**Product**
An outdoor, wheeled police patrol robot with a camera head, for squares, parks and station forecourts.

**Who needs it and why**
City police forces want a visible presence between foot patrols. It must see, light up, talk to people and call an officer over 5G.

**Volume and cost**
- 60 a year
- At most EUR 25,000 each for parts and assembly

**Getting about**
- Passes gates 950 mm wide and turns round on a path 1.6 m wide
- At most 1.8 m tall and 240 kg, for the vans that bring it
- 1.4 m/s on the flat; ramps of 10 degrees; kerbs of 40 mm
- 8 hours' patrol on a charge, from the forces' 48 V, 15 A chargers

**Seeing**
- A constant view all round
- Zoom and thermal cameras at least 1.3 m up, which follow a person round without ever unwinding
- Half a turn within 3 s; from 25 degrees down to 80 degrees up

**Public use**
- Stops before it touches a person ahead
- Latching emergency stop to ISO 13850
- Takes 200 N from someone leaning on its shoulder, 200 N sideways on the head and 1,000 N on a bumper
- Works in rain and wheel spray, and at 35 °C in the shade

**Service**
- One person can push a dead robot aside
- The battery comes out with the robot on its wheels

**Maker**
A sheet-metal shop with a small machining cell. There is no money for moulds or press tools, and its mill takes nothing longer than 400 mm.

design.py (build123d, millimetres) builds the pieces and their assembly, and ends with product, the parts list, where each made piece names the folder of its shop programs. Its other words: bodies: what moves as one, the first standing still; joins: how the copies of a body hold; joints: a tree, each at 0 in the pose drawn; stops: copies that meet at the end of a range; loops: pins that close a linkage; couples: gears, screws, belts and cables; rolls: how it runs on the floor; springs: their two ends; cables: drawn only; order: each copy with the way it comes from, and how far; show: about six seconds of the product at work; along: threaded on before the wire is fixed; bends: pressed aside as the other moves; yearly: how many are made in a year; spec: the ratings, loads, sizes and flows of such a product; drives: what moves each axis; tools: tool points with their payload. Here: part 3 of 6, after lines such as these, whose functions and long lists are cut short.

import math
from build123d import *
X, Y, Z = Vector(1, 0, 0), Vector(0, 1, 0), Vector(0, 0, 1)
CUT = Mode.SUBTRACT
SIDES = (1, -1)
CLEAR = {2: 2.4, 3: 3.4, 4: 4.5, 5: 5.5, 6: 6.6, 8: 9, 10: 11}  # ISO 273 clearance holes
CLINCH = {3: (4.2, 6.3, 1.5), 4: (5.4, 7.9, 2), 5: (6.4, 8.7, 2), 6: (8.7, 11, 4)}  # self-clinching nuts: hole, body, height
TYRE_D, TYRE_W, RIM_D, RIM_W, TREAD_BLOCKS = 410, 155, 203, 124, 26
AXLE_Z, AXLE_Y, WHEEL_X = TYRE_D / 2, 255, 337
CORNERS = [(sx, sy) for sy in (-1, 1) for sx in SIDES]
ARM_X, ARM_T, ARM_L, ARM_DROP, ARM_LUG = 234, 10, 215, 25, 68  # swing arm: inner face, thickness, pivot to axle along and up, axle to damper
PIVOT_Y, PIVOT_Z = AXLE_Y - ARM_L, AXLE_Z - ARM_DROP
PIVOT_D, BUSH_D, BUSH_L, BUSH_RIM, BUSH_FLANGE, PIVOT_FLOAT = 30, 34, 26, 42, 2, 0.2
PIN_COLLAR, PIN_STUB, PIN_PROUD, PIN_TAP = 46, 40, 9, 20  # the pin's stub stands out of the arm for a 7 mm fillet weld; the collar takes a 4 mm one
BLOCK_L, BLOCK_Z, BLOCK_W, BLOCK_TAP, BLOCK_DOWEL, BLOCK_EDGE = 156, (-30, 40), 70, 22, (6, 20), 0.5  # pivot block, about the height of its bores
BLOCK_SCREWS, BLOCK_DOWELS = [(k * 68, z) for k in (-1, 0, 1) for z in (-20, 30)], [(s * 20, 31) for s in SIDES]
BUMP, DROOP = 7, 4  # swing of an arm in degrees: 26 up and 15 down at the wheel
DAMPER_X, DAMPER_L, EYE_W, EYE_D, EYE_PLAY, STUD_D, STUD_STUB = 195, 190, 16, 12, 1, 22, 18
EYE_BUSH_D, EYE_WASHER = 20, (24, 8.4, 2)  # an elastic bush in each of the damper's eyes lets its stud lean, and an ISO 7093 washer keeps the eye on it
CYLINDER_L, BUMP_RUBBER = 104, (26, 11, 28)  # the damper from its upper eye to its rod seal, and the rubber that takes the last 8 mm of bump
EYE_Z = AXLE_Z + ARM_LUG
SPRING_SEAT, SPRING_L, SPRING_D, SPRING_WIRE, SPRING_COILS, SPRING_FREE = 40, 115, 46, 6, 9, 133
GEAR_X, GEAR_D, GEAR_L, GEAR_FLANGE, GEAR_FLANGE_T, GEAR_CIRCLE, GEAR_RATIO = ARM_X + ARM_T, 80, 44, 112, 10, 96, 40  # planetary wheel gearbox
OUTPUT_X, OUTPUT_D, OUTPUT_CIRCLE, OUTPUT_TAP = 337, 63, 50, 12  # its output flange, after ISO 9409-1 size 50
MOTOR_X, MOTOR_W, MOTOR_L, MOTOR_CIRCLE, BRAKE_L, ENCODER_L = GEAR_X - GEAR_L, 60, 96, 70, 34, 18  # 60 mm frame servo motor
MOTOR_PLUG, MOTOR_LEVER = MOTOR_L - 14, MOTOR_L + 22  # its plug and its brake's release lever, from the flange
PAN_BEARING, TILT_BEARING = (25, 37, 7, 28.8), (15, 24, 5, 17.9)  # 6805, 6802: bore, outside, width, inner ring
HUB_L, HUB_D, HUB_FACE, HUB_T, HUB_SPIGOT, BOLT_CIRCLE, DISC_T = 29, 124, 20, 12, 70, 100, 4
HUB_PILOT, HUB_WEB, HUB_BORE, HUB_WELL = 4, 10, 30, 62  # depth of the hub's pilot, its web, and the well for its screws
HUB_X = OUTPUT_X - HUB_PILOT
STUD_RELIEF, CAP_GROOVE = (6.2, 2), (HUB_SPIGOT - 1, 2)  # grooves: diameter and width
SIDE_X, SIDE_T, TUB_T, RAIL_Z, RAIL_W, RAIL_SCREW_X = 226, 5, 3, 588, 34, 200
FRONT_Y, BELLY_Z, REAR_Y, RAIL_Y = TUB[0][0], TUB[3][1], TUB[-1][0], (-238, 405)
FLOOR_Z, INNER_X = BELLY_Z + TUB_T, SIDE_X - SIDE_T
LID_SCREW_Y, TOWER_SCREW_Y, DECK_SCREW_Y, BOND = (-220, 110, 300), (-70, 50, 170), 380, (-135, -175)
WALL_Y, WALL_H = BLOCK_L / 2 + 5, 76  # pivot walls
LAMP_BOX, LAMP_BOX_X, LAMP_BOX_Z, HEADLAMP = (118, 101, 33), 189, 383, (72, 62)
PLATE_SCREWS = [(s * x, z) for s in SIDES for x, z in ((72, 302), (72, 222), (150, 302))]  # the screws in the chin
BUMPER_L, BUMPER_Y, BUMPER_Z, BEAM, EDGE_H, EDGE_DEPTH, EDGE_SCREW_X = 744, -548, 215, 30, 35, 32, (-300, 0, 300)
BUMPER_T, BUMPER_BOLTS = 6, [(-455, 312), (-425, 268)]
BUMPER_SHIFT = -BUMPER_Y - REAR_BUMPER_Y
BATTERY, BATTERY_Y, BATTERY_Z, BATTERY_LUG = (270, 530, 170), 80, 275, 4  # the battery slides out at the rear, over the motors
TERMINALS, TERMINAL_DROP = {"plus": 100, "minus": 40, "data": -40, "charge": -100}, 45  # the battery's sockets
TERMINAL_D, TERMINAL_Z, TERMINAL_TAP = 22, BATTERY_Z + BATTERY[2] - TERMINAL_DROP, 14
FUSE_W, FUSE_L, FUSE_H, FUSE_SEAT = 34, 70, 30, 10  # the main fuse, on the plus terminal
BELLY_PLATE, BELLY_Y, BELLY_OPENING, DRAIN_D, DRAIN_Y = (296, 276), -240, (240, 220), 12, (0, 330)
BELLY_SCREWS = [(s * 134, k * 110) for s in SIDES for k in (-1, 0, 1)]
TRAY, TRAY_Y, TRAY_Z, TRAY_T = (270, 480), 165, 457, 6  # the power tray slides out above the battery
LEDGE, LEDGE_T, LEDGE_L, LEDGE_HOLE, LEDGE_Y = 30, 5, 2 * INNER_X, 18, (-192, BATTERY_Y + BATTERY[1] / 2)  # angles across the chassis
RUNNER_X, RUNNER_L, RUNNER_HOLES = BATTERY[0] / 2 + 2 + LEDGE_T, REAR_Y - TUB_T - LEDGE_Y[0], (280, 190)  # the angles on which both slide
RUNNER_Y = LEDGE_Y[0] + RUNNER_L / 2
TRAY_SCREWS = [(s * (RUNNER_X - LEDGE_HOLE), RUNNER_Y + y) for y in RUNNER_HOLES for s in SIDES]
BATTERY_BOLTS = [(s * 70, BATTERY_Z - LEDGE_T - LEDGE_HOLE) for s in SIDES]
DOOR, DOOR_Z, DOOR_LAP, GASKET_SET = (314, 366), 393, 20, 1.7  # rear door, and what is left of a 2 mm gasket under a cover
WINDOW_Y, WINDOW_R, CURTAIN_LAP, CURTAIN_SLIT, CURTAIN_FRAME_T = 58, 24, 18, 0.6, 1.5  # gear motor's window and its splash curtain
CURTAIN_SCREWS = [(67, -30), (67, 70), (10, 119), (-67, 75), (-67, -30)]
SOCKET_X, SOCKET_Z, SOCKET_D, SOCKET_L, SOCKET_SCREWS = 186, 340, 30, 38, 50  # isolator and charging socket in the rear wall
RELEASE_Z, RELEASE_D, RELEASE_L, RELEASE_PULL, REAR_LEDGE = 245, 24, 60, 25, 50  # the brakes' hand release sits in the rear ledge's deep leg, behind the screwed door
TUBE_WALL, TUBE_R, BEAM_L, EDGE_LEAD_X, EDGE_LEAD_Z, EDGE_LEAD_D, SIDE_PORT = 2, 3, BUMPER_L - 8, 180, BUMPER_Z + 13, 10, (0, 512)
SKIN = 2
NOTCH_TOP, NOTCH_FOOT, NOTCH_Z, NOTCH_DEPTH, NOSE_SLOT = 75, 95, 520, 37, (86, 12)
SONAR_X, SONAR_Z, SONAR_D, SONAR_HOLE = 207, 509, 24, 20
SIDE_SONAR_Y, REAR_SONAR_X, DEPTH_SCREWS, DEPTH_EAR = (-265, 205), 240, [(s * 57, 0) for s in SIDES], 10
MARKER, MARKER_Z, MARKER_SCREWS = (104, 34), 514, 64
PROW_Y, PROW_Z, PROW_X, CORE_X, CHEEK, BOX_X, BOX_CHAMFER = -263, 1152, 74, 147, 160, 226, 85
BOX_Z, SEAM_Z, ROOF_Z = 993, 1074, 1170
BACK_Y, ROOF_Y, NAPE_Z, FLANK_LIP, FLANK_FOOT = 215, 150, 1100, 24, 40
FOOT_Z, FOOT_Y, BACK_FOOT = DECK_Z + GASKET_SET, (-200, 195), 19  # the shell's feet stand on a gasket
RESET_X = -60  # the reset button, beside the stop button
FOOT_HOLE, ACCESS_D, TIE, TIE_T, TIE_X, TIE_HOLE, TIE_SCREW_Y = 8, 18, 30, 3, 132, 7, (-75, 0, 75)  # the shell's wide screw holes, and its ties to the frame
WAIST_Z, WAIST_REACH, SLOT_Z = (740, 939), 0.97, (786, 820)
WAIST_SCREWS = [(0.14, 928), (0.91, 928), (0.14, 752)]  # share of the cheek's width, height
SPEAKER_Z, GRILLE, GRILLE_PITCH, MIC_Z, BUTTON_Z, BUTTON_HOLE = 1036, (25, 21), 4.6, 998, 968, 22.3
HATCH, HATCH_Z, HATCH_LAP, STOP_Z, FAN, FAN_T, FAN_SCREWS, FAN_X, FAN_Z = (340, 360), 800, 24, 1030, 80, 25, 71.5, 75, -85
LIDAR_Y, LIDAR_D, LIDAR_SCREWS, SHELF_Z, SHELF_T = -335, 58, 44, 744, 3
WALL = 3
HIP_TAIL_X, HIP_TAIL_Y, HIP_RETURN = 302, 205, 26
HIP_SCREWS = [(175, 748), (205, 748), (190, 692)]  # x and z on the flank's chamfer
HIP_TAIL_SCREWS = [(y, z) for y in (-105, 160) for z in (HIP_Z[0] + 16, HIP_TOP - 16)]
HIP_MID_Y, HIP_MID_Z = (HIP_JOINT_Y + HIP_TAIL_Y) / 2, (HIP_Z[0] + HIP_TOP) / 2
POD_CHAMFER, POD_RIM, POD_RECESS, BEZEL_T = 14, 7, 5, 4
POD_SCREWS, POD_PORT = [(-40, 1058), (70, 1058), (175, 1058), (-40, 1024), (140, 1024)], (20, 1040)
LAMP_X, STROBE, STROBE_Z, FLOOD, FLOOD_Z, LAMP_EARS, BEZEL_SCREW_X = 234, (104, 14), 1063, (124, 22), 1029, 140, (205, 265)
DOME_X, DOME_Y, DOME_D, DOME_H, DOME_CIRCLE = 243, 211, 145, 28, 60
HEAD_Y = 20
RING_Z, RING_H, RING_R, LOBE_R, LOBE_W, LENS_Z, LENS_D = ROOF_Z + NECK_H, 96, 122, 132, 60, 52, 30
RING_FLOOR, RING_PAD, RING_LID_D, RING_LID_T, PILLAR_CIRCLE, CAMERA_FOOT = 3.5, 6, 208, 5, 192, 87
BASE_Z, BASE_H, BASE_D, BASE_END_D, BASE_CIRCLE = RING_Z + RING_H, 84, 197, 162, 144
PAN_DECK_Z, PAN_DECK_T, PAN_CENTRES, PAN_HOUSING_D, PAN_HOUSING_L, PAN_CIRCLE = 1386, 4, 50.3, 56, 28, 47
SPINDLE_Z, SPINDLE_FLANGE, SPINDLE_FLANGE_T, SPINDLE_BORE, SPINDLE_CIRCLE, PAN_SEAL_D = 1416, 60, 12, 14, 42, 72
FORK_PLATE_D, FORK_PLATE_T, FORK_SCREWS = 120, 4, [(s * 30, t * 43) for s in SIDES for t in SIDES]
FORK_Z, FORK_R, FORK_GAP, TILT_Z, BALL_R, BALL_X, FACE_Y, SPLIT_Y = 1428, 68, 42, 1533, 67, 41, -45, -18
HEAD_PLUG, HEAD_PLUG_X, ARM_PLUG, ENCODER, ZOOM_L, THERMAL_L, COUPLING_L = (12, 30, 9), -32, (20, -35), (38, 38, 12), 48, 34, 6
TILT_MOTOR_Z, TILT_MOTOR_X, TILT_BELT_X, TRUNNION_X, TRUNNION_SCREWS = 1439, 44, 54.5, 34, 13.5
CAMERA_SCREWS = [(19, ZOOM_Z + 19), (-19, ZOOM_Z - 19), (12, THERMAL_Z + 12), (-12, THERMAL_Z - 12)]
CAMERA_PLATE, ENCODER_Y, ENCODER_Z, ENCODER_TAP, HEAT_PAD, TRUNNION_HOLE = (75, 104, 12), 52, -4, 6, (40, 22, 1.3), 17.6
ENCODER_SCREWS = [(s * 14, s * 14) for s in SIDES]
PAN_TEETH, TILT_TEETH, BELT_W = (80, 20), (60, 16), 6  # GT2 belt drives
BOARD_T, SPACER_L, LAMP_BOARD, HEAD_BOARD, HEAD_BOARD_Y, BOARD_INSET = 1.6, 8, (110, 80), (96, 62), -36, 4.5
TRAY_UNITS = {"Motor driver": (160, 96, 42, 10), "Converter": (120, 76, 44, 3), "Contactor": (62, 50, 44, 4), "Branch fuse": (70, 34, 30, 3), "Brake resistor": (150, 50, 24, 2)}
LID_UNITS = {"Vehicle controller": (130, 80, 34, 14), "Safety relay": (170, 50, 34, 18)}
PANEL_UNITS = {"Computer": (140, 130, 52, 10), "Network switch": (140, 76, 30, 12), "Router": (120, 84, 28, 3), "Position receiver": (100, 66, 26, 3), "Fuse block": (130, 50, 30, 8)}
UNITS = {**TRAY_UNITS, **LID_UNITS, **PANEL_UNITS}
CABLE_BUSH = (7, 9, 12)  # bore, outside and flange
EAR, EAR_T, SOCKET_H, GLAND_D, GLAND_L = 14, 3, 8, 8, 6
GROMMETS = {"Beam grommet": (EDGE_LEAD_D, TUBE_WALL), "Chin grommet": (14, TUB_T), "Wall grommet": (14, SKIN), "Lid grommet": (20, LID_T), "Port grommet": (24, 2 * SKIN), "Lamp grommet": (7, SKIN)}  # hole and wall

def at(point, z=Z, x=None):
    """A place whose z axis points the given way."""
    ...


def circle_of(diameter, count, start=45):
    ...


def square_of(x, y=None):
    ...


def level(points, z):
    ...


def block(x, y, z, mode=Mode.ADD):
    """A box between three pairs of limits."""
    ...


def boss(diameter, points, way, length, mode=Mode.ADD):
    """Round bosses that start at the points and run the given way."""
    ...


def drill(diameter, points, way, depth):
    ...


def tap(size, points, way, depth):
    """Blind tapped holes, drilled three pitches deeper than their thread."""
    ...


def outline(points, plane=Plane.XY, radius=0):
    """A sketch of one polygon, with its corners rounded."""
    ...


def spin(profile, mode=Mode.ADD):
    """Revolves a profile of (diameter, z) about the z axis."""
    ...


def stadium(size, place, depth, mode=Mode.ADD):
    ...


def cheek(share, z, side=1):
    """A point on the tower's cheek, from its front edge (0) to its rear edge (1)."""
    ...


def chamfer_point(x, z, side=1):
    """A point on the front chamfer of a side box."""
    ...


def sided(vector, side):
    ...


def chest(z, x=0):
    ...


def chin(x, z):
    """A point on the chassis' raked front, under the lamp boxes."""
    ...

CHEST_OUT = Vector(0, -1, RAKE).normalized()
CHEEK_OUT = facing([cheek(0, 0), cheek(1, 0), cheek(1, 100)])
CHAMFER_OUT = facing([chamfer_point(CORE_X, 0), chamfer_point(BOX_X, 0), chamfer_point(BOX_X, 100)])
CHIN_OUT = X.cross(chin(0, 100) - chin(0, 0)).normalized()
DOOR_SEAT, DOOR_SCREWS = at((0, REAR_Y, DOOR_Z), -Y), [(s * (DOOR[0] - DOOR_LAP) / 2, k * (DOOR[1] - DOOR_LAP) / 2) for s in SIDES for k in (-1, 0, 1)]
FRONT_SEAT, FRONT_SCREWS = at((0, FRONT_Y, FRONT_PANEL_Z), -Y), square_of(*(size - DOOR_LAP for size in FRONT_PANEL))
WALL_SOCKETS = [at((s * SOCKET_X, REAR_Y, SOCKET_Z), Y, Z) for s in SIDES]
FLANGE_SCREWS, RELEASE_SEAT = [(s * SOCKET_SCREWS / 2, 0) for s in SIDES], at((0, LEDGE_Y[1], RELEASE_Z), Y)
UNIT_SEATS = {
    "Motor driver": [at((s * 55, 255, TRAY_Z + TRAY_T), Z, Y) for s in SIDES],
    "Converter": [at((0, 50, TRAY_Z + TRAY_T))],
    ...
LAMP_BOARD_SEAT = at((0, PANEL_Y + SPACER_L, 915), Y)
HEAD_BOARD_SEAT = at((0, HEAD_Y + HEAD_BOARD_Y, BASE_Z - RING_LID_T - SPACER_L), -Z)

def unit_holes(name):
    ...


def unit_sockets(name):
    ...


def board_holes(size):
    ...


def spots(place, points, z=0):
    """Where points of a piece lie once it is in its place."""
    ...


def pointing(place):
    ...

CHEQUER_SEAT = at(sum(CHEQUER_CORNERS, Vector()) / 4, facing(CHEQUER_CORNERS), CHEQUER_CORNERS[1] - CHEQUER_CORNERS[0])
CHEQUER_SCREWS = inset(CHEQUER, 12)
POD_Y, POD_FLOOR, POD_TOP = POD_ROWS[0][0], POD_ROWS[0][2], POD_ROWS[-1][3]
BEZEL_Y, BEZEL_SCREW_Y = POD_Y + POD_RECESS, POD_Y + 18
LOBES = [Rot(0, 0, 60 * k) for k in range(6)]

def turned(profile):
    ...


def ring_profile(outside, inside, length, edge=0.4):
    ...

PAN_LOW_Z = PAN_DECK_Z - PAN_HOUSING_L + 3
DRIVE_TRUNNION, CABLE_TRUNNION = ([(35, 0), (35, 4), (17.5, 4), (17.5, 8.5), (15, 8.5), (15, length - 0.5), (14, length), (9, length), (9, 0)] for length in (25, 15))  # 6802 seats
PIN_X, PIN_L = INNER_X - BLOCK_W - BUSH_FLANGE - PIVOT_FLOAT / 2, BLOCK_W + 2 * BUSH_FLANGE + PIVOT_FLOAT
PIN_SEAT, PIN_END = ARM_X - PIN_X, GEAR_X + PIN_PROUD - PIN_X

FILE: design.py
PIVOT_PIN = [(0, 0), (PIVOT_D - 2.05, 0), (PIVOT_D - 0.05, 1), (PIVOT_D - 0.05, PIN_L), (PIN_COLLAR, PIN_L), (PIN_COLLAR, PIN_SEAT), (PIN_STUB, PIN_SEAT), (PIN_STUB, PIN_END - 1), (PIN_STUB - 2, PIN_END), (0, PIN_END)]
CAP_Z, HUB_WELL_Z = HUB_FACE + DISC_T, HUB_PILOT + HUB_WEB
WHEEL_HUB = [(OUTPUT_D + 10, 0), (OUTPUT_D + 11, 0.5), (OUTPUT_D + 11, HUB_FACE - HUB_T), (HUB_D - 2, HUB_FACE - HUB_T), (HUB_D, HUB_FACE - HUB_T + 1), (HUB_D, HUB_FACE - 1), (HUB_D - 2, HUB_FACE), (HUB_SPIGOT, HUB_FACE),
             (HUB_SPIGOT, CAP_Z), (CAP_GROOVE[0], CAP_Z), (CAP_GROOVE[0], CAP_Z + CAP_GROOVE[1]), (HUB_SPIGOT, CAP_Z + CAP_GROOVE[1]), (HUB_SPIGOT, HUB_L - 1), (HUB_SPIGOT - 2, HUB_L),
             (HUB_WELL + 1, HUB_L), (HUB_WELL, HUB_L - 0.5), (HUB_WELL, HUB_WELL_Z), (HUB_BORE, HUB_WELL_Z), (HUB_BORE, HUB_PILOT), (OUTPUT_D, HUB_PILOT), (OUTPUT_D, 0.5), (OUTPUT_D + 1, 0)]
STUD_THREAD = 14
STUD_X = DAMPER_X - (EYE_W + EYE_PLAY) / 2 - STUD_THREAD


def stud_profile(reach, stub):
    """A damper stud from its threaded tip: thread, journal, body and the stub that is welded in."""
    journal = STUD_THREAD + EYE_W + EYE_PLAY
    body = reach - STUD_X
    return [(0, 0), (6, 0), (8, 1), (8, STUD_THREAD - STUD_RELIEF[1]), (STUD_RELIEF[0], STUD_THREAD - STUD_RELIEF[1]), (STUD_RELIEF[0], STUD_THREAD), (EYE_D - 1.05, STUD_THREAD),
            (EYE_D - 0.05, STUD_THREAD + 0.5), (EYE_D - 0.05, journal), (STUD_D, journal), (STUD_D, body),
            (STUD_STUB, body), (STUD_STUB, body + stub - 0.5), (STUD_STUB - 1, body + stub), (0, body + stub)]


ARM_STUD, FRAME_STUD = stud_profile(ARM_X, ARM_T - 2), stud_profile(INNER_X, SIDE_T + 2)


def make_swing_arm():
    """About the wheel's axis: x points toward the pivot and y to the damper's stud."""
    with BuildPart() as part:
        extent = [(-60, -26), (-28, -60), (30, -60), (ARM_L + 33, -ARM_DROP - 33), (ARM_L + 33, 33 - ARM_DROP), (56, 56), (16, ARM_LUG + 21), (-16, ARM_LUG + 21), (-60, 34)]
        extrude(outline(extent, radius=16), ARM_T / 2, both=True)
        for d, points in ((GEAR_D, [(0, 0)]), (6, circle_of(GEAR_CIRCLE, 6, 0)), (PIN_STUB + 0.2, [(ARM_L, -ARM_DROP)]), (STUD_STUB + 0.2, [(0, ARM_LUG)])):
            drill(d, level(points, -ARM_T / 2), Z, ARM_T)
    return part.part


def make_pivot_pin():
    """Its journal is left bare, and goes in with waterproof grease that fills the room between the two bushes"""
    with BuildPart() as part:
        spin(PIVOT_PIN)
        tap(8, [(0, 0, 0)], Z, PIN_TAP)
    return part.part


def make_arm_stud():
    return turned(ARM_STUD)


def make_frame_stud():
    return turned(FRAME_STUD)


def make_wheel_hub():
    """Piloted on the gearbox's output flange and clamped to it by eight screws."""
    with BuildPart() as part:
        spin(WHEEL_HUB)
        drill(CLEAR[6], level(circle_of(OUTPUT_CIRCLE, 8), HUB_PILOT), Z, HUB_WEB)
        drill(10, level(circle_of(BOLT_CIRCLE, 4), HUB_FACE), -Z, HUB_T)  # 4 x 100 wheel pattern
    return part.part


def make_coil_spring():
    return turned([(SPRING_D, 0), (SPRING_D, SPRING_L), (SPRING_D - 2 * SPRING_WIRE, SPRING_L), (SPRING_D - 2 * SPRING_WIRE, 0)])


# ---------------------------------------------------------------- bought parts


def make_tyre():
    """A 16 x 6.5-8 road tyre with three ribs and slanted blocks."""
    r, w, bead = TYRE_D / 2, TYRE_W / 2, RIM_D / 2 - 2
    with BuildPart() as part:
        with BuildSketch(Plane.XZ):
            with BuildLine():
                for s in SIDES:
                    Polyline((bead + 10, s * RIM_W / 2), (bead, s * RIM_W / 2), (bead, s * (RIM_W / 2 - 12)), (bead + 14, s * (RIM_W / 2 - 12)))
                    ThreePointArc((bead + 10, s * RIM_W / 2), (r - 52, s * w), (r - 11, s * (w - 15)))
                    ThreePointArc((bead + 14, s * (RIM_W / 2 - 12)), (r - 52, s * (w - 9)), (r - 23, s * (w - 20)))
                ThreePointArc((r - 11, w - 15), (r, 0), (r - 11, 15 - w))
                ThreePointArc((r - 23, w - 20), (r - 14, 0), (r - 23, 20 - w))
            make_face()
        revolve(axis=Axis.Z)
        grooves = [Pos(0, 0, z) * Face(Wire.make_circle(r + 2), [Wire.make_circle(r - depth)]) for z, depth in ((-41, 10), (-15, 6), (10, 6), (36, 10))]
        extrude(grooves, 5, mode=CUT)
        cuts = [Rot(0, 0, (k + shift) * 360 / TREAD_BLOCKS) * Pos(r - sink, 0, s * z) * Rot(0, -s * lean, 0) * Rot(slant, 0, 0)
                for k in range(TREAD_BLOCKS) for s in SIDES for z, sink, lean, slant, shift in ((55, 6, 22, 18, 0), (25.5, 0, 8, 40, 0.5))]
        with Locations(*cuts[0::2]):
            Box(9, 5, 38, mode=CUT)
        with Locations(*cuts[1::2]):
            Box(10, 4, 34, mode=CUT)
    return part.part


def make_rim():
    """An 8 inch steel rim, about its middle."""
    w, face = RIM_W / 2, HUB_X + HUB_FACE - WHEEL_X
    lip = lambda s: [(RIM_D, s * w), (RIM_D + 18, s * w), (RIM_D + 18, s * (w + 4)), (RIM_D + 6, s * (w + 6)), (RIM_D - 6, s * (w + 2)), (RIM_D - 6, s * (w - 13))]
    with BuildPart() as part:
        spin([(RIM_D, w - 16), *lip(1), (RIM_D - 24, w - 19), (RIM_D - 24, w - 30), (RIM_D - 42, w - 36), (RIM_D - 52, face + DISC_T), (HUB_SPIGOT + 0.2, face + DISC_T), (HUB_SPIGOT + 0.2, face),
              (RIM_D - 42, face), (RIM_D - 42, -25), *lip(-1)[::-1], (RIM_D, 16 - w), (RIM_D - 36, -23), (RIM_D - 36, w - 37), (RIM_D - 18, w - 32), (RIM_D - 18, w - 21)])
        drill(CLEAR[10], level(circle_of(BOLT_CIRCLE, 4), face), Z, DISC_T)
        boss(8, [(73, 0, face + DISC_T)], (-0.3, 0, 1), 26)  # valve
    return part.part


def make_hub_cap():
    return turned([(HUB_SPIGOT + 0.4, 0), (HUB_SPIGOT + 4, 0), (HUB_SPIGOT + 2, 30), (HUB_SPIGOT - 8, 35), (0, 35), (0, 33), (HUB_SPIGOT - 9, 33), (HUB_SPIGOT - 2, 29), (HUB_SPIGOT, 6),
                   (HUB_SPIGOT, CAP_GROOVE[1]), (CAP_GROOVE[0] + 0.2, CAP_GROOVE[1]), (CAP_GROOVE[0] + 0.2, 1.4)])


OUTPUT_Z = OUTPUT_X - GEAR_X


def make_gearbox():
    """The case, whose nose holds the wheel's bearings and seal; its flange lies on the arm at z = 0."""
    nose = OUTPUT_Z - HUB_PILOT - 1
    with BuildPart() as part:
        spin([(GEAR_D - 1.05, -GEAR_L), (GEAR_D - 0.05, 0.5 - GEAR_L), (GEAR_D - 0.05, 0), (GEAR_FLANGE, 0), (GEAR_FLANGE, GEAR_FLANGE_T), (GEAR_D, GEAR_FLANGE_T), (GEAR_D, nose - 1), (GEAR_D - 2, nose),
              (OUTPUT_D + 0.2, nose), (OUTPUT_D + 0.2, nose - 10), (68, nose - 10), (68, 40), (56, 40), (56, 28 - GEAR_L), (50, 28 - GEAR_L), (50, -GEAR_L)])
        drill(CLEAR[6], level(circle_of(GEAR_CIRCLE, 6, 30), 0), Z, GEAR_FLANGE_T)
        drill(4, level(circle_of(MOTOR_CIRCLE, 4), -GEAR_L), Z, 12)
    return part.part


def make_gearbox_output():
    """Planet carrier and output flange."""
    collar = OUTPUT_Z - HUB_PILOT - 11.2
    with BuildPart() as part:
        spin([(0, OUTPUT_Z), (OUTPUT_D - 1.02, OUTPUT_Z), (OUTPUT_D - 0.02, OUTPUT_Z - 0.5), (OUTPUT_D - 0.02, collar), (67.8, collar), (67.8, 40.2), (54, 40.2), (54, 32 - GEAR_L), (0, 32 - GEAR_L)])
        drill(6, level(circle_of(OUTPUT_CIRCLE, 8), OUTPUT_Z), -Z, OUTPUT_TAP)
    return part.part


def make_gearbox_input():
    """Sun gear and keyed hub."""
    with BuildPart() as part:
        spin([(d, z - GEAR_L) for d, z in ((0, 31.5), (54, 31.5), (54, 28.5), (30, 28.5), (30, 6), (14.02, 6), (14.02, 28), (0, 28))])
        block((0, 9.3), (-2.5, 2.5), (-GEAR_L, 28 - GEAR_L), CUT)
    return part.part


MOTOR_END = -(MOTOR_L + BRAKE_L + ENCODER_L)


def make_motor():
    """Stator, brake and encoder, from the flange along -z; the plug and the brake's release lever are on the x side."""
    with BuildPart() as part:
        with BuildSketch():
            Rectangle(MOTOR_W, MOTOR_W)
            Circle(GEAR_D / 2 - 0.5, mode=Mode.INTERSECT)
        extrude(amount=-MOTOR_L - BRAKE_L)
        drill(15, level(circle_of(MOTOR_CIRCLE + 4, 4), -7), -Z, MOTOR_L + BRAKE_L)
        drill(CLEAR[4], level(circle_of(MOTOR_CIRCLE, 4), 0), -Z, 7)
        boss(49.95, [(0, 0, 0)], Z, 3)
        boss(52, [(0, 0, MOTOR_END)], Z, ENCODER_L)
        block((MOTOR_W / 2 - 1, MOTOR_W / 2 + 8), (-11, 11), (-MOTOR_PLUG - 14, -MOTOR_PLUG + 14))
        block((MOTOR_W / 2 - 1, MOTOR_W / 2 + 8), (-5, 5), (-MOTOR_LEVER - 8, -MOTOR_LEVER + 8))
        spin([(0, 3), (14.4, 3), (14.4, -12), (33, -12), (33, -MOTOR_L + 8), (14.4, -MOTOR_L + 8), (14.4, -MOTOR_L - 12), (45, -MOTOR_L - 12), (45, -MOTOR_L - 19), (14.4, -MOTOR_L - 19),
              (14.4, MOTOR_END + 11), (37, MOTOR_END + 11), (37, MOTOR_END + 7), (0, MOTOR_END + 7)], CUT)
    return part.part


def make_motor_rotor():
    """Shaft, magnets, brake disc and encoder disc."""
    with BuildPart() as part:
        spin([(0, 27), (14, 27), (14, -12.3), (32, -12.3), (32, -MOTOR_L + 8.3), (14, -MOTOR_L + 8.3), (14, -MOTOR_L - 12.5), (44, -MOTOR_L - 12.5), (44, -MOTOR_L - 18.5), (14, -MOTOR_L - 18.5),
              (14, MOTOR_END + 10), (36, MOTOR_END + 10), (36, MOTOR_END + 8), (0, MOTOR_END + 8)])
        stadium((18, 5), at((4, 0, 17), X, Z), 5)
    return part.part


def damper_travel(angle):
    """How far the damper shortens when its arm swings up by an angle."""
    eye = Vector(ARM_L, ARM_DROP + ARM_LUG)
    return DAMPER_L - (eye + Y * DAMPER_L - eye.rotate(Axis.Z, angle)).length


DAMPER_BUMP, DAMPER_DROOP = damper_travel(BUMP), -damper_travel(-DROOP)


def damper_eye():
    boss(26, [(-EYE_W / 2, 0, 0)], X, EYE_W)
    drill(EYE_BUSH_D, [(-EYE_W / 2, 0, 0)], X, EYE_W)


def make_damper_body():
    """From its upper eye down: the spring's seat and the cylinder."""
    seat, end = SPRING_SEAT + SPRING_L - DAMPER_L, -CYLINDER_L
    with BuildPart() as part:
        spin([(0, -10), (15, -10), (15, -16), (28, -22), (28, seat + 6), (SPRING_D + 2, seat + 6), (SPRING_D + 2, seat), (32, seat), (32, seat - 6), (28, seat - 6), (28, end), (10.1, end), (10.1, end + 8),
              (22.1, end + 8), (22.1, end + 16 + DAMPER_BUMP + DAMPER_DROOP), (0, end + 16 + DAMPER_BUMP + DAMPER_DROOP)])
        damper_eye()
    return part.part


def make_damper_rod():
    """From its lower eye up: the retainer's shoulder, the rod and the piston."""
    piston = DAMPER_L - CYLINDER_L + 8 + DAMPER_DROOP
    with BuildPart() as part:
        spin([(0, 10), (15, 10), (15, SPRING_SEAT - 12), (24, SPRING_SEAT - 10), (24, SPRING_SEAT - 5), (10, SPRING_SEAT - 5), (10, piston), (22, piston), (22, piston + 8), (0, piston + 8)])
        damper_eye()
    return part.part

def make_spring_retainer():
    """Slides onto the rod while the spring is held back, and drops over the rod's shoulder."""
    with BuildPart() as part:
        spin([(10.2, 1.5), (33, 1.5), (33, 0), (SPRING_D + 2, 0), (SPRING_D + 2, -4), (30, -6.8), (24.1, -6.8), (24.1, -5), (10.2, -5)])
        block((-5.1, 5.1), (-SPRING_D, 0), (-7, 2), CUT)
    return part.part


def make_bump_rubber():
    """Hangs under the damper's cylinder, round the rod, and meets the spring retainer."""
    outside, inside, length = BUMP_RUBBER
    return turned([(inside, 0), (outside, 0), (outside, -length / 2), (outside - 6, -length), (inside, -length)])


def make_bush():
    return turned([(PIVOT_D + 0.04, BUSH_FLANGE), (BUSH_RIM, BUSH_FLANGE), (BUSH_RIM, 0), (BUSH_D, 0), (BUSH_D, BUSH_FLANGE - BUSH_L), (PIVOT_D + 0.04, BUSH_FLANGE - BUSH_L)])


def make_ring(outside, inside, length):
    return turned([(outside, 0), (outside, length), (inside, length), (inside, 0)])


def make_outer_ring(bearing):
    return turned(ring_profile(bearing[1], bearing[3], bearing[2], 0.3))


def make_inner_ring(bearing):
    return turned(ring_profile(bearing[3], bearing[0], bearing[2], 0.3))


def make_circlip(outside, inside, thickness):
    with BuildPart() as part:
        add(make_ring(outside, inside, thickness))
        block((0, outside), (-3, 3), (0, thickness), CUT)
    return part.part


PLUS_POST = Vector(TERMINALS["plus"], BATTERY[1] / 2 + SOCKET_H, BATTERY[2] - TERMINAL_DROP)


def make_battery():
    """A slide-in pack: sockets, handle and two bolting lugs at the rear, two buffers on its nose."""
    w, l, h = BATTERY
    with BuildPart() as part:
        with BuildSketch():
            RectangleRounded(w, l, 10)
        extrude(amount=h)
        chamfer(part.faces().sort_by(Axis.Z)[-1].edges(), 4)
        for x, _ in BATTERY_BOLTS:
            block((x - 25, x + 25), (l / 2, l / 2 + BATTERY_LUG), (-32, 20))
        drill(CLEAR[6], [(x, l / 2, z - BATTERY_Z) for x, z in BATTERY_BOLTS], Y, BATTERY_LUG)
        block((-65, 65), (l / 2, l / 2 + 40), (54, 66))
        block((-55, 55), (l / 2, l / 2 + 30), (54, 66), CUT)
        for s in SIDES:
            block((s * 50, s * 100), (6 - l / 2, 22 - l / 2), (h, TRAY_Z - 2 * LEDGE_T - BATTERY_Z))
        boss(TERMINAL_D, [(x, l / 2, h - TERMINAL_DROP) for x in TERMINALS.values()], Y, SOCKET_H)
        drill(8, [PLUS_POST], -Y, TERMINAL_TAP)
    return part.part


def make_main_fuse():
    """An insulated fuse holder that is screwed straight onto the plus terminal; a collar shrouds the post, and its outlet points along x."""
    with BuildPart() as part:
        block((-FUSE_W / 2, FUSE_W / 2), (-FUSE_W / 2, FUSE_L - FUSE_W / 2), (0, FUSE_H))
        boss(TERMINAL_D + 6, [(0, 0, 0)], -Z, SOCKET_H - 1)
        drill(TERMINAL_D + 0.4, [(0, 0, 0)], -Z, SOCKET_H)
        drill(CLEAR[8], [(0, 0, 0)], Z, FUSE_SEAT)
        drill(15, [(0, 0, FUSE_SEAT)], Z, FUSE_H)
        boss(14, [(FUSE_W / 2, 0, FUSE_H / 2)], X, SOCKET_H)
    return part.part


def make_unit(name):
    """A boxed unit with mounting ears, cooling ribs and a row of keyed sockets."""
    length, width, height, _ = UNITS[name]
    with BuildPart() as part:
        with BuildSketch():
            RectangleRounded(length + 2 * EAR, width, 3)
        extrude(amount=EAR_T)
        block((-length / 2, length / 2), (-width / 2, width / 2), (EAR_T, height))
        for y in range(22, int(width / 2) - 3, 8):
            for s in SIDES:
                block((-length / 2, length / 2), (s * y, s * (y + 4)), (height - 6, height), CUT)
        boss(10 if name in LID_UNITS else 14, unit_sockets(name), Z, SOCKET_H)
        drill(CLEAR[4], level(unit_holes(name), 0), Z, EAR_T)
    return part.part


def make_wall_socket(knob):
    """A flanged isolator or charging socket; the wall's outer face is z = 0."""
    with BuildPart() as part:
        stadium((SOCKET_SCREWS + 14, 40), Location(), 4)
        boss(SOCKET_D, [(0, 0, -SOCKET_L)], Z, SOCKET_L + 12)
        if knob:
            block((-5, 5), (-18, 18), (12, 28))
        else:
            drill(22, [(0, 0, 12)], -Z, 7)
        drill(CLEAR[4], level(FLANGE_SCREWS, 0), Z, 4)
    return part.part


def make_brake_release():
    """The housing of a pull control for four Bowden cables; the ledge's rear face is z = 0."""
    with BuildPart() as part:
        stadium((SOCKET_SCREWS + 14, RELEASE_D + 4), Location(), 4)
        boss(RELEASE_D, [(0, 0, -RELEASE_L)], Z, RELEASE_L + 12)
        spin([(0, 12), (8.1, 12), (8.1, 15 + RELEASE_PULL - RELEASE_L), (16.1, 15 + RELEASE_PULL - RELEASE_L), (16.1, 9 - RELEASE_L), (0, 9 - RELEASE_L)], CUT)
        drill(CLEAR[4], level(FLANGE_SCREWS, 0), Z, 4)
    return part.part


def make_release_handle():
    """Its T-handle, which latches when it is pulled out."""
    with BuildPart() as part:
        spin([(0, 34), (8, 34), (8, 15 - RELEASE_L), (16, 15 - RELEASE_L), (16, 9 - RELEASE_L), (0, 9 - RELEASE_L)])
        boss(12, [(-19, 0, 34)], X, 38)
    return part.part


def make_safety_edge():
    """A rubber switching edge on its carrier rail; its back is y = 0."""
    r = EDGE_H / 2
    with BuildPart() as part:
        with BuildSketch(Plane.YZ):
            with Locations((r - EDGE_DEPTH, 0)):
                Circle(r)
                Rectangle(EDGE_DEPTH - r, EDGE_H, align=(Align.MIN, Align.CENTER))
            with Locations((-EDGE_DEPTH - 5, 0)):
                Rectangle(EDGE_DEPTH + 5, EDGE_H, align=(Align.MIN, Align.CENTER), mode=Mode.INTERSECT)
        extrude(amount=BUMPER_L / 2, both=True)
        drill(5, [(x, 0, 0) for x in EDGE_SCREW_X], -Y, 13)
        boss(GLAND_D, [(EDGE_LEAD_X, 0, 0)], Y, GLAND_L)
    return part.part


def make_headlamp():
    with BuildPart() as part:
        with BuildSketch():
            RectangleRounded(*HEADLAMP, 4.5)
        extrude(amount=LAMP_BOX[2] + 4)
        chamfer(part.faces().sort_by(Axis.Z)[-1].edges(), 1.2)
        with Locations((0, 0, LAMP_BOX[2] + 1)):
            Sphere(5)
        drill(4, [(0, s * 20, 0) for s in SIDES], Z, 12)
        boss(GLAND_D, [(0, 0, 0)], -Z, GLAND_L)
    return part.part


def make_marker():
    with BuildPart() as part:
        stadium(MARKER, Location(), 12)
        fillet(part.faces().sort_by(Axis.Z)[-1].edges(), 6)
        stadium((MARKER[0] - 26, MARKER[1] - 22), Pos(0, 0, 11), 2, CUT)
        drill(4, [(s * MARKER_SCREWS / 2, 0, 0) for s in SIDES], Z, 8)
        boss(GLAND_D, [(0, 0, 0)], -Z, GLAND_L)
    return part.part


def make_sonar():
    return turned([(0, 2.5), (SONAR_D - 8, 2.5), (SONAR_D - 7, 3), (SONAR_D - 2, 3), (SONAR_D, 0), (SONAR_HOLE, 0), (SONAR_HOLE, -SKIN), (SONAR_HOLE + 2, -SKIN), (SONAR_HOLE - 1, -6), (SONAR_HOLE - 1, -22), (0, -22)])


def make_depth_camera():
    with BuildPart() as part:
        block((-50, 50), (-11, 11), (-WALL - 20, -WALL))
        block((-62, 62), (-5, 5), (-DEPTH_EAR - 2, -DEPTH_EAR))
        drill(3.2, level(DEPTH_SCREWS, -DEPTH_EAR), -Z, 2)
        stadium((NOSE_SLOT[0] - 0.4, NOSE_SLOT[1] - 0.4), Pos(0, 0, -WALL), WALL - 0.5)
    return part.part


def make_lidar():
    scan = sum(SLOT_Z) / 2 - SHELF_Z - SHELF_T
    with BuildPart() as part:
        with BuildSketch():
            RectangleRounded(62, 62, 6)
        extrude(amount=scan - 28)
        spin([(0, scan - 28), (LIDAR_D, scan - 28), (LIDAR_D, scan - 11), (52, scan + 20), (46, scan + 26), (0, scan + 26)])
        drill(4, level(square_of(LIDAR_SCREWS), 0), Z, 8)
    return part.part


def make_lamp_bar(size, lens):
    """Six LEDs behind a stadium window; the bezel's rear face is z = 0."""
    with BuildPart() as part:
        block((-size[0] / 2 - 2, size[0] / 2 + 2), (-size[1] / 2 - 0.5, size[1] / 2 + 6 * (size == STROBE) + 3), (-22, 0))
        block((-LAMP_EARS / 2 - 4, LAMP_EARS / 2 + 4), (-5, 5), (-10, -8))
        stadium(size, Location(), BEZEL_T - 0.5)
        for k in range(6):
            with Locations(((k - 2.5) * (size[0] - size[1]) / 5.1, 0, BEZEL_T - 2)):
                Cone(lens / 4, lens / 2, 3, mode=CUT)
                Cylinder(lens / 6, 3)
        drill(3.2, [(s * LAMP_EARS / 2, 0, -10) for s in SIDES], Z, 2)
    return part.part


def make_antenna():
    with BuildPart() as part:
        with BuildSketch(Plane.XZ):
            with BuildLine():
                Polyline((0, DOME_H), (0, 0), (DOME_D / 2 - 4, 0), (DOME_D / 2 - 4, 3), (DOME_D / 2, 4), (DOME_D / 2, 6))
                TangentArc((0, DOME_H), (DOME_D / 2, 6), tangent=(1, 0))
            make_face()
        revolve(axis=Axis.Z)
        drill(4, level(circle_of(DOME_CIRCLE, 3, 90), 0), Z, 9)
        boss(11, [(0, 0, 0)], -Z, 14)
    return part.part


def make_slab(size, holes=()):
    """A flat unit with rounded corners and tapped holes in its back."""
    with BuildPart() as part:
        with BuildSketch():
            RectangleRounded(size[0], size[1], 5)
        extrude(amount=size[2])
        chamfer(part.faces().sort_by(Axis.Z)[-1].edges(), 2)
        if holes:
            drill(4, level(holes, 0), Z, 10)
            boss(GLAND_D, [(0, 0, 0)], -Z, GLAND_L)
    return part.part


def make_speaker():
    return turned([(66, 0), (66, 4), (58, 4), (38, 16), (38, 28), (0, 28), (0, 10), (22, 10), (56, 0)])


def make_push_button(head):
    """A 22 mm panel button; head is its profile above the panel."""
    return turned([(0, -36), (19, -36), (19, -14), (22, -14), (22, 0), *head])


def make_fan():
    with BuildPart() as part:
        with BuildSketch():
            RectangleRounded(FAN, FAN, 4)
            Circle(FAN / 2 - 2, mode=CUT)
            Circle(16)
            with PolarLocations(26, 7):
                Rectangle(27, 9, rotation=25)
        extrude(amount=FAN_T)
        drill(CLEAR[4], level(square_of(FAN_SCREWS), 0), Z, FAN_T)
    return part.part


def make_fan_guard():
    with BuildPart() as part:
        with BuildSketch():
            RectangleRounded(FAN, FAN, 4)
            for r in range(38, 10, -7):
                Circle(r, mode=CUT)
                Circle(r - 5)
            with PolarLocations(0, 2, 45, 180):
                Rectangle(FAN, 2)
        extrude(amount=2)
        drill(CLEAR[4], level(square_of(FAN_SCREWS), 0), Z, 2)
    return part.part


def make_filter_grille():
    """Louvres that fall outward, over a filter mat; y is up."""
    with BuildPart() as part:
        add(make_slab((FAN + 20, FAN + 20, 14)))
        with Locations(*[Pos(0, y, 12) * Rot(45, 0, 0) for y in range(-30, 30, 10)]):
            Box(60, 5, 16, mode=CUT)
        drill(CLEAR[4], level(square_of(FAN_SCREWS), 0), Z, WALL)
        drill(9, level(square_of(FAN_SCREWS), WALL), Z, 14)
    return part.part


def make_ring_camera():
    """A wide-angle camera on a foot; the ring's axis is the origin and the lens looks along -y."""
    with BuildPart() as part:
        block((-15, 15), (-114, -96), (-18, 15))
        block((-15, 15), (-96, 5 - CAMERA_FOOT), (-18, -16))
        boss(16, [(0, -114, 0)], -Y, 14)
        drill(3.2, [(s * 10, -CAMERA_FOOT, -18) for s in SIDES], Z, 2)
    return part.part


def make_camera(width, length, barrel, z):
    """A block camera behind the camera plate, about the tilt axis."""
    with BuildPart() as part:
        block((-width / 2, width / 2), (SPLIT_Y, SPLIT_Y + length), (z - width / 2, z + width / 2))
        boss(barrel, [(0, SPLIT_Y, z)], -Y, 22)
        drill(2, [(x, SPLIT_Y, h) for x, h in CAMERA_SCREWS if abs(h - z) < width / 2], Y, 6)
    return part.part


def make_video_encoder():
    """In a metal case, whose back lies on the capsule's rear wall."""
    with BuildPart() as part:
        add(make_slab(ENCODER))
        drill(CLEAR[3], level(ENCODER_SCREWS, 0), Z, ENCODER[2])
        drill(6, level(ENCODER_SCREWS, ENCODER[2] / 2), Z, ENCODER[2])
    return part.part


def make_heat_pad():
    with BuildPart() as part:
        Box(*HEAT_PAD, align=(Align.CENTER, Align.CENTER, Align.MIN))
    return part.part


def make_stepper(frame):
    width, length, holes = frame
    with BuildPart() as part:
        with BuildSketch():
            Rectangle(width, width)
            Circle(width * 0.66, mode=Mode.INTERSECT)
        extrude(amount=-length)
        boss(22, [(0, 0, 0)], Z, 2)
        drill(3, level(square_of(holes), 0), -Z, 4.5)
        spin([(0, 2), (5.2, 2), (5.2, -7), (21, -7), (21, 5 - length), (0, 5 - length)], CUT)
    return part.part


def make_stepper_rotor(frame):
    return turned([(0, 18), (5, 18), (5, -7.5), (20.4, -7.5), (20.4, 5.5 - frame[1]), (0, 5.5 - frame[1])])


def pulley_d(teeth):
    """A GT2 pulley's diameter over its teeth."""
    return round(2 * teeth / math.pi - 0.5, 1)


def make_pulley(teeth, bore, hub, hub_z, screw_z, open_end=False):
    """A flanged GT2 pulley about its belt's middle, with a set screw along x; an open end has no flange, so that the belt slips on."""
    d, w = pulley_d(teeth), BELT_W / 2 + 0.5
    with BuildPart() as part:
        spin([(0, -w - 1), (d + 4, -w - 1), (d + 4, -w), (d, -w), (d, w), *([(d - 2, w + 1)] if open_end else [(d + 4, w), (d + 4, w + 1)]), (0, w + 1)])
        boss(hub, [(0, 0, hub_z[0])], Z, hub_z[1] - hub_z[0])
        drill(bore, [(0, 0, -30)], Z, 60)
        drill(3, [(0, 0, screw_z)], X, d)
    return part.part


def make_belt(teeth, centres):
    """From the large pulley's axis along x."""
    with BuildPart() as part:
        with BuildSketch():
            for grow, mode in ((1.1, Mode.ADD), (0, CUT)):
                big, small = (pulley_d(n) / 2 + grow for n in teeth)
                c = (big - small) / centres
                s = math.sqrt(1 - c * c)
                with BuildLine():
                    ThreePointArc((big * c, big * s), (-big, 0), (big * c, -big * s))
                    ThreePointArc((centres + small * c, small * s), (centres + small, 0), (centres + small * c, -small * s))
                    for k in SIDES:
                        Line((big * c, k * big * s), (centres + small * c, k * small * s))
                make_face(mode=mode)
        extrude(amount=BELT_W / 2, both=True)
    return part.part


def make_slip_ring():
    with BuildPart() as part:
        spin([(0, 0), (24, 0), (24, 2), (12.4, 2), (12.4, 30), (7.1, 30), (7.1, 27), (9.6, 27), (9.6, 4.3), (0, 4.3)])
        drill(CLEAR[3], [(s * 9, 0, 0) for s in SIDES], Z, 2)
    return part.part


def make_pin(diameter, length):
    return turned([(0, 0), (diameter, 0), (diameter, length), (0, length)])


def make_dowel(diameter, length):
    edge = diameter / 10
    return turned([(0, 0), (diameter - 2 * edge, 0), (diameter, edge), (diameter, length - edge), (diameter - 2 * edge, length), (0, length)])


def make_spacer():
    """A hexagonal M3 pillar: male below, female above."""
    with BuildPart() as part:
        with BuildSketch():
            RegularPolygon(2.75, 6, major_radius=False)
        extrude(amount=SPACER_L)
        boss(3, [(0, 0, 0)], -Z, 4)
        drill(3, [(0, 0, SPACER_L)], -Z, 6)
    return part.part


def hexagon(across_flats, z, height, mode=Mode.ADD):
    with BuildSketch(Plane.XY.offset(z)) as sketch:
        RegularPolygon(across_flats / 2, 6, major_radius=False)
    extrude(sketch.sketch, height, mode=mode)


def make_screw(standard):
    """A screw by its standard's name, such as ISO4762 M6x30."""
    kind, size = standard.split()
    d, length = map(float, size.lstrip("M").split("x"))
    shank = [(0, -length), (0.8 * d, -length), (d, 0.1 * d - length)]
    with BuildPart() as part:
        if kind == "ISO4762":
            head = {2: 3.8, 3: 5.5, 4: 7, 5: 8.5, 6: 10, 8: 13}[d]
            spin([*shank, (d, 0), (head, 0), (head, 0.9 * d), (head - 0.2 * d, d), (0, d)])
            hexagon({2: 1.5, 3: 2.5, 4: 3, 5: 4, 6: 5, 8: 6}[d], d, -0.6 * d, CUT)
        elif kind == "ISO7380":
            head = 1.9 * d if d < 6 else 10.5
            spin([*shank, (d, 0), (head, 0), (head, 0.08 * d), (0.82 * head, 0.34 * d), (0.85 * d, 0.55 * d), (0, 0.55 * d)])
            hexagon({3: 2, 4: 2.5, 5: 3, 6: 4}[d], 0.55 * d, -0.35 * d, CUT)
        elif kind == "ISO10642":
            spin([*shank, (d, -0.62 * d), (2.24 * d, 0), (0, 0)])
            hexagon({3: 2, 4: 2.5, 5: 3}[d], 0, -0.4 * d, CUT)
        elif kind == "ISO4026":
            spin([*shank, (d, 0), (0, 0)])
            hexagon(d / 2, 0, -0.5 * d, CUT)
        elif kind == "ISO4017":
            spin([*shank, (d, 0), (0, 0)])
            hexagon({8: 13, 10: 16}[d], 0, 0.65 * d)
        else:
            spin([(0, -length), (0.2 * d, -length), (d, 0.8 * d - length), (d, 0), (1.9 * d, 0), (1.9 * d, 0.48 * d), (1.25 * d, 0.83 * d), (0, 0.83 * d)])
            for a, b in ((0.45, 0.1), (0.1, 0.45)):
                block((-a * d, a * d), (-b * d, b * d), (0.35 * d, d), CUT)
    return part.part


def make_nut(diameter, across_flats, height, collar=0):
    with BuildPart() as part:
        hexagon(across_flats, 0, height)
        if collar:
            boss(0.94 * across_flats, [(0, 0, height)], Z, collar)
        drill(diameter, [(0, 0, 0)], Z, height + collar)
    return part.part


def make_grommet(name):
    """A rubber grommet; the wall lies below z = 0."""
    hole, wall = GROMMETS[name]
    return turned([(hole - 4, 2), (hole + 1, 2), (hole + 3, 0), (hole, 0), (hole, -wall), (hole + 2, -wall), (hole - 1, -wall - 2), (hole - 4, -wall - 2)])


def make_blanking_plug(hole, head):
    """A blind rubber grommet; the wall lies below z = 0."""
    return turned([(0, head), (hole + 1, head), (hole + 3, 0), (hole, 0), (hole, -SKIN), (hole + 2, -SKIN), (hole - 1, -SKIN - head), (0, -SKIN - head)])


def make_cable_bush(length):
    """A flanged nylon bush; the wall lies below z = 0."""
    bore, outside, flange = CABLE_BUSH
    return turned([(bore, 1), (flange, 1), (flange, 0), (outside - 0.1, 0), (outside - 0.1, -length), (bore, -length)])


def make_clinch_nut(size):
    hole, body, height = CLINCH[size]
    return turned([(size, -0.9), (hole, -0.9), (hole, 0), (body, 0), (body, height), (size, height)])


# ---------------------------------------------------------------- where every copy sits

HERE = [Location()]


def on_axles(x, inward=0, z=AXLE_Z, way=1, clock=Z):
    """One place at each corner, with z pointing outward."""
    return [at((sx * x, sy * (AXLE_Y - inward), z), X * sx * way, clock) for sx, sy in CORNERS]


def on_pivots(x, way=1):
    return on_axles(x, ARM_L, PIVOT_Z, way)


def along_arms(x):
    """One place at each corner for a flat piece that is the same on both sides, with x pointing toward the pivot."""
    return [at((sx * x, sy * AXLE_Y, AXLE_Z), -X * sy, -Y * sy) for sx, sy in CORNERS]


def both_sides(place, thickness):
    """The place of a flat piece, and its place turned over on the other side."""
    return [place, at(sided(place.position + pointing(place) * thickness, -1), -sided(pointing(place), -1), sided(Plane(place).x_dir, -1))]


def on_head(z, way=Z, x=0, y=0):
    return at((x, HEAD_Y + y, z), way)


def round_each(places, points, z=0, turn=Location()):
    return [place * Pos(p[0], p[1], z) * turn for place in places for p in points]


def by_corner(*lists):
    return [place for group in zip(*lists) for place in group]


OVER = Rot(180, 0, 0)
CENTRE = [(0, 0)]
TILT = Pos(0, HEAD_Y, TILT_Z)
HIP_TAILS = [Pos(BOX_X, HIP_MID_Y, HIP_MID_Z), Pos(-BOX_X, HIP_MID_Y, HIP_MID_Z) * Rot(0, 180, 0)]
LAMP_BOXES = [at((s * LAMP_BOX_X, FRONT_Y, LAMP_BOX_Z), -Y) for s in SIDES]
HATCH_FRAME = at((0, BACK_Y, HATCH_Z), -Y)
HATCH_SEAT = HATCH_FRAME * Pos(0, 0, -GASKET_SET - SKIN)
INLETS, OUTLETS = ([HATCH_SEAT * Pos(s * FAN_X, z) * Rot(0, 180, 0) for s in SIDES] for z in (FAN_Z, -FAN_Z))
FANS = [HATCH_SEAT * Pos(s * FAN_X, FAN_Z, SKIN) for s in SIDES]
STROBES, FLOODS = ([at((s * LAMP_X, BEZEL_Y + BEZEL_T, z), -Y) for s in SIDES] for z in (STROBE_Z, FLOOD_Z))
DOMES = [Pos(s * DOME_X, DOME_Y, POD_TOP) for s in SIDES]
DISPLAYS = [at((s * HIP_TAIL_X, HIP_MID_Y, HIP_MID_Z), X * s, Y) for s in SIDES]
RING_CAMERAS = [on_head(RING_Z + LENS_Z) * turn for turn in LOBES]
PAN_BELT_Z, FORK_FLOOR, ROTOR_TOP = PAN_DECK_Z + 12, SPINDLE_Z + FORK_PLATE_T, BASE_Z + 36.5
PAN_MOTOR, TILT_MOTOR = on_head(PAN_DECK_Z - SKIN, y=PAN_CENTRES), on_head(TILT_MOTOR_Z, X, TILT_MOTOR_X)
PULLEYS = [on_head(PAN_BELT_Z), on_head(PAN_BELT_Z, y=PAN_CENTRES), at((TILT_BELT_X, HEAD_Y, TILT_Z), X, Z), on_head(TILT_MOTOR_Z, X, TILT_BELT_X)]
TRUNNIONS = [at((s * TRUNNION_X, HEAD_Y, TILT_Z), X * s, Z) for s in SIDES]
MOTORS = on_axles(MOTOR_X, clock=-Y)
TOWER_FEET = [Pos(s * RAIL_SCREW_X, y, FOOT_Z + SKIN) for s in SIDES for y in TOWER_SCREW_Y]
TIE_SEATS = [Pos(s * TIE_X, HEAD_Y + y, SEAM_Z) for s in SIDES for y in TIE_SCREW_Y]
PAN_BEARINGS = [on_head(PAN_LOW_Z), on_head(PAN_DECK_Z - PAN_BEARING[2])]
TILT_BEARINGS = [place * Pos(0, 0, DRIVE_TRUNNION[3][1]) for place in TRUNNIONS]
EYES = by_corner(on_axles(STUD_X + STUD_THREAD, z=EYE_Z, way=-1), on_axles(STUD_X + STUD_THREAD, z=EYE_Z + DAMPER_L, way=-1))
BUMPERS = [Location(), Pos(0, -BUMPER_SHIFT) * Rot(0, 0, 180)]
on_bumpers = lambda *places: [end * place for end in BUMPERS for place in places]
BUMPER_SEATS = on_bumpers(*(at((s * (SIDE_X + BUMPER_T), y, z), X * s) for s in SIDES for y, z in BUMPER_BOLTS))
BLOCKS = [at((s * INNER_X, 0, PIVOT_Z), X * s, Y * s) for s in SIDES]
MAIN_FUSE = at(PLUS_POST + Vector(0, BATTERY_Y, BATTERY_Z), Y)
WAIST_SEATS = [at(cheek(share, z, s), sided(CHEEK_OUT, s)) for share, z in WAIST_SCREWS for s in SIDES]
HIP_SEATS = [at(chamfer_point(x, z, s), -sided(CHAMFER_OUT, s)) for s in SIDES for x, z in HIP_SCREWS]
CHEQUER_HOLES = [at(sided(p, s), sided(pointing(CHEQUER_SEAT), s)) for s in SIDES for p in spots(CHEQUER_SEAT, CHEQUER_SCREWS)]
TAIL_SEATS = [at((s * BOX_X, y, z), -X * s) for s in SIDES for y, z in HIP_TAIL_SCREWS]
POD_SEATS = [at((s * CORE_X, y, z), -X * s) for s in SIDES for y, z in POD_SCREWS]
BUTTONS = [at(chest(BUTTON_Z), CHEST_OUT), *(at((x, BACK_Y, STOP_Z), Y) for x in (0, RESET_X))]
BOARD_POSTS = round_each([LAMP_BOARD_SEAT], board_holes(LAMP_BOARD)) + round_each([HEAD_BOARD_SEAT], board_holes(HEAD_BOARD))

SEATS = {
    **{name: HERE for name in ("Tub", "Left side plate", "Right side plate", "Deck", "Nose pocket", "Upper prow", "Lower prow", "Upper waist plate", "Lower waist plate", "Left flank", "Right flank", "Roof", "Left hip nose", "Right hip nose",
                               "Left hip floor", "Right hip floor", "Left shoulder", "Right shoulder", "Left shoulder floor", "Right shoulder floor", "Left bezel", "Right bezel", "Lidar shelf", "Lidar screen", "Screen tape", "Nose tape", "Roof seal")},
    **UNIT_SEATS,
    "Pivot wall": [at((0, s * WALL_Y, FLOOR_Z), -Y) for s in SIDES],
    "Ledge": [at((0, LEDGE_Y[0], z - LEDGE_T), X, -Z) for z in (BATTERY_Z, TRAY_Z)], "Rear ledge": [at((0, LEDGE_Y[1], BATTERY_Z - LEDGE_T), -X, -Z)],
    "Runner": [at((s * RUNNER_X, RUNNER_Y, z - LEDGE_T), Y * s, -X * s) for z in (BATTERY_Z, TRAY_Z) for s in SIDES],
    "Splash curtain": along_arms(SIDE_X + SKIN / 2), "Curtain frame": along_arms(SIDE_X + SKIN + CURTAIN_FRAME_T / 2),
    "Curtain screw": [at((sx * (SIDE_X + SKIN + CURTAIN_FRAME_T), sy * (AXLE_Y - y), AXLE_Z + z), X * sx) for sx, sy in CORNERS for y, z in CURTAIN_SCREWS],
    "Belly plate": [Pos(0, BELLY_Y, BELLY_Z - TUB_T)], "Belly nut": round_each([Pos(0, BELLY_Y, FLOOR_Z)], BELLY_SCREWS), "Belly screw": round_each([Pos(0, BELLY_Y, BELLY_Z)], BELLY_SCREWS, -TUB_T, OVER),
    "Door gasket": [DOOR_SEAT * Pos(0, 0, -SKIN)], "Rear door": [DOOR_SEAT * Pos(0, 0, -GASKET_SET - TUB_T)], "Door screw": round_each([DOOR_SEAT], DOOR_SCREWS, -GASKET_SET - TUB_T, OVER),
    "Front panel": [FRONT_SEAT], "Front screw": round_each([FRONT_SEAT], FRONT_SCREWS, TUB_T),
    "Tub nut": round_each([DOOR_SEAT], DOOR_SCREWS, TUB_T) + round_each([FRONT_SEAT], FRONT_SCREWS, -TUB_T, OVER) + [at(chin(x, z) - CHIN_OUT * TUB_T, -CHIN_OUT) for x, z in PLATE_SCREWS],
    "Socket nut": round_each(WALL_SOCKETS, FLANGE_SCREWS, -TUB_T, OVER), "Edge trim": [Pos(0, 0, RAIL_Z)],
    "Lamp box": LAMP_BOXES, "Headlamp": LAMP_BOXES,
    "Headlamp screw": round_each(LAMP_BOXES, [(0, 20), (0, -20)], -TUB_T, OVER),
    "Plate screw": [at(chin(x, z), CHIN_OUT) for x, z in PLATE_SCREWS],
    "Bumper beam": on_bumpers(Pos(0, BUMPER_Y, BUMPER_Z)),
    "Bumper arm": on_bumpers(*(at((x, 0, 0), X) for x in (SIDE_X, -SIDE_X - BUMPER_T))),
    "Safety edge": on_bumpers(Pos(0, BUMPER_Y - BEAM / 2, BUMPER_Z)),
    "Edge screw": on_bumpers(*(at((x, BUMPER_Y - BEAM / 2 + TUBE_WALL, BUMPER_Z), Y) for x in EDGE_SCREW_X)),
    "Bumper bolt": BUMPER_SEATS, "Bumper nut": round_each(BUMPER_SEATS, CENTRE, -BUMPER_T - SIDE_T, OVER),
    "Battery": [Pos(0, BATTERY_Y, BATTERY_Z)], "Battery bolt": [at((x, LEDGE_Y[1] + BATTERY_LUG, z), Y) for x, z in BATTERY_BOLTS],
    "Main fuse": [MAIN_FUSE], "Fuse screw": [MAIN_FUSE * Pos(0, 0, FUSE_SEAT)],
    "Power tray": [Pos(0, 0, TRAY_Z)], "Tray screw": [at(p) for p in level(TRAY_SCREWS, TRAY_Z + TRAY_T)],
    "Tray unit screw": [seat for name in TRAY_UNITS for seat in round_each(UNIT_SEATS[name], unit_holes(name), EAR_T)],
    "Panel unit screw": [seat for name in PANEL_UNITS | LID_UNITS for seat in round_each(UNIT_SEATS[name], unit_holes(name), EAR_T)],

    "Isolator": WALL_SOCKETS[:1], "Charging socket": WALL_SOCKETS[1:], "Brake release": [RELEASE_SEAT], "Release handle": [RELEASE_SEAT], "Release screw": round_each([RELEASE_SEAT], FLANGE_SCREWS, 4),
    "Socket screw": round_each(WALL_SOCKETS, FLANGE_SCREWS, 4),

    "Pivot block": BLOCKS, "Block screw": round_each(BLOCKS, BLOCK_SCREWS, SIDE_T), "Block dowel": round_each(BLOCKS, BLOCK_DOWELS, SIDE_T - BLOCK_DOWEL[1]),
    "Pivot bush": by_corner(on_pivots(INNER_X), on_pivots(INNER_X - BLOCK_W, -1)),
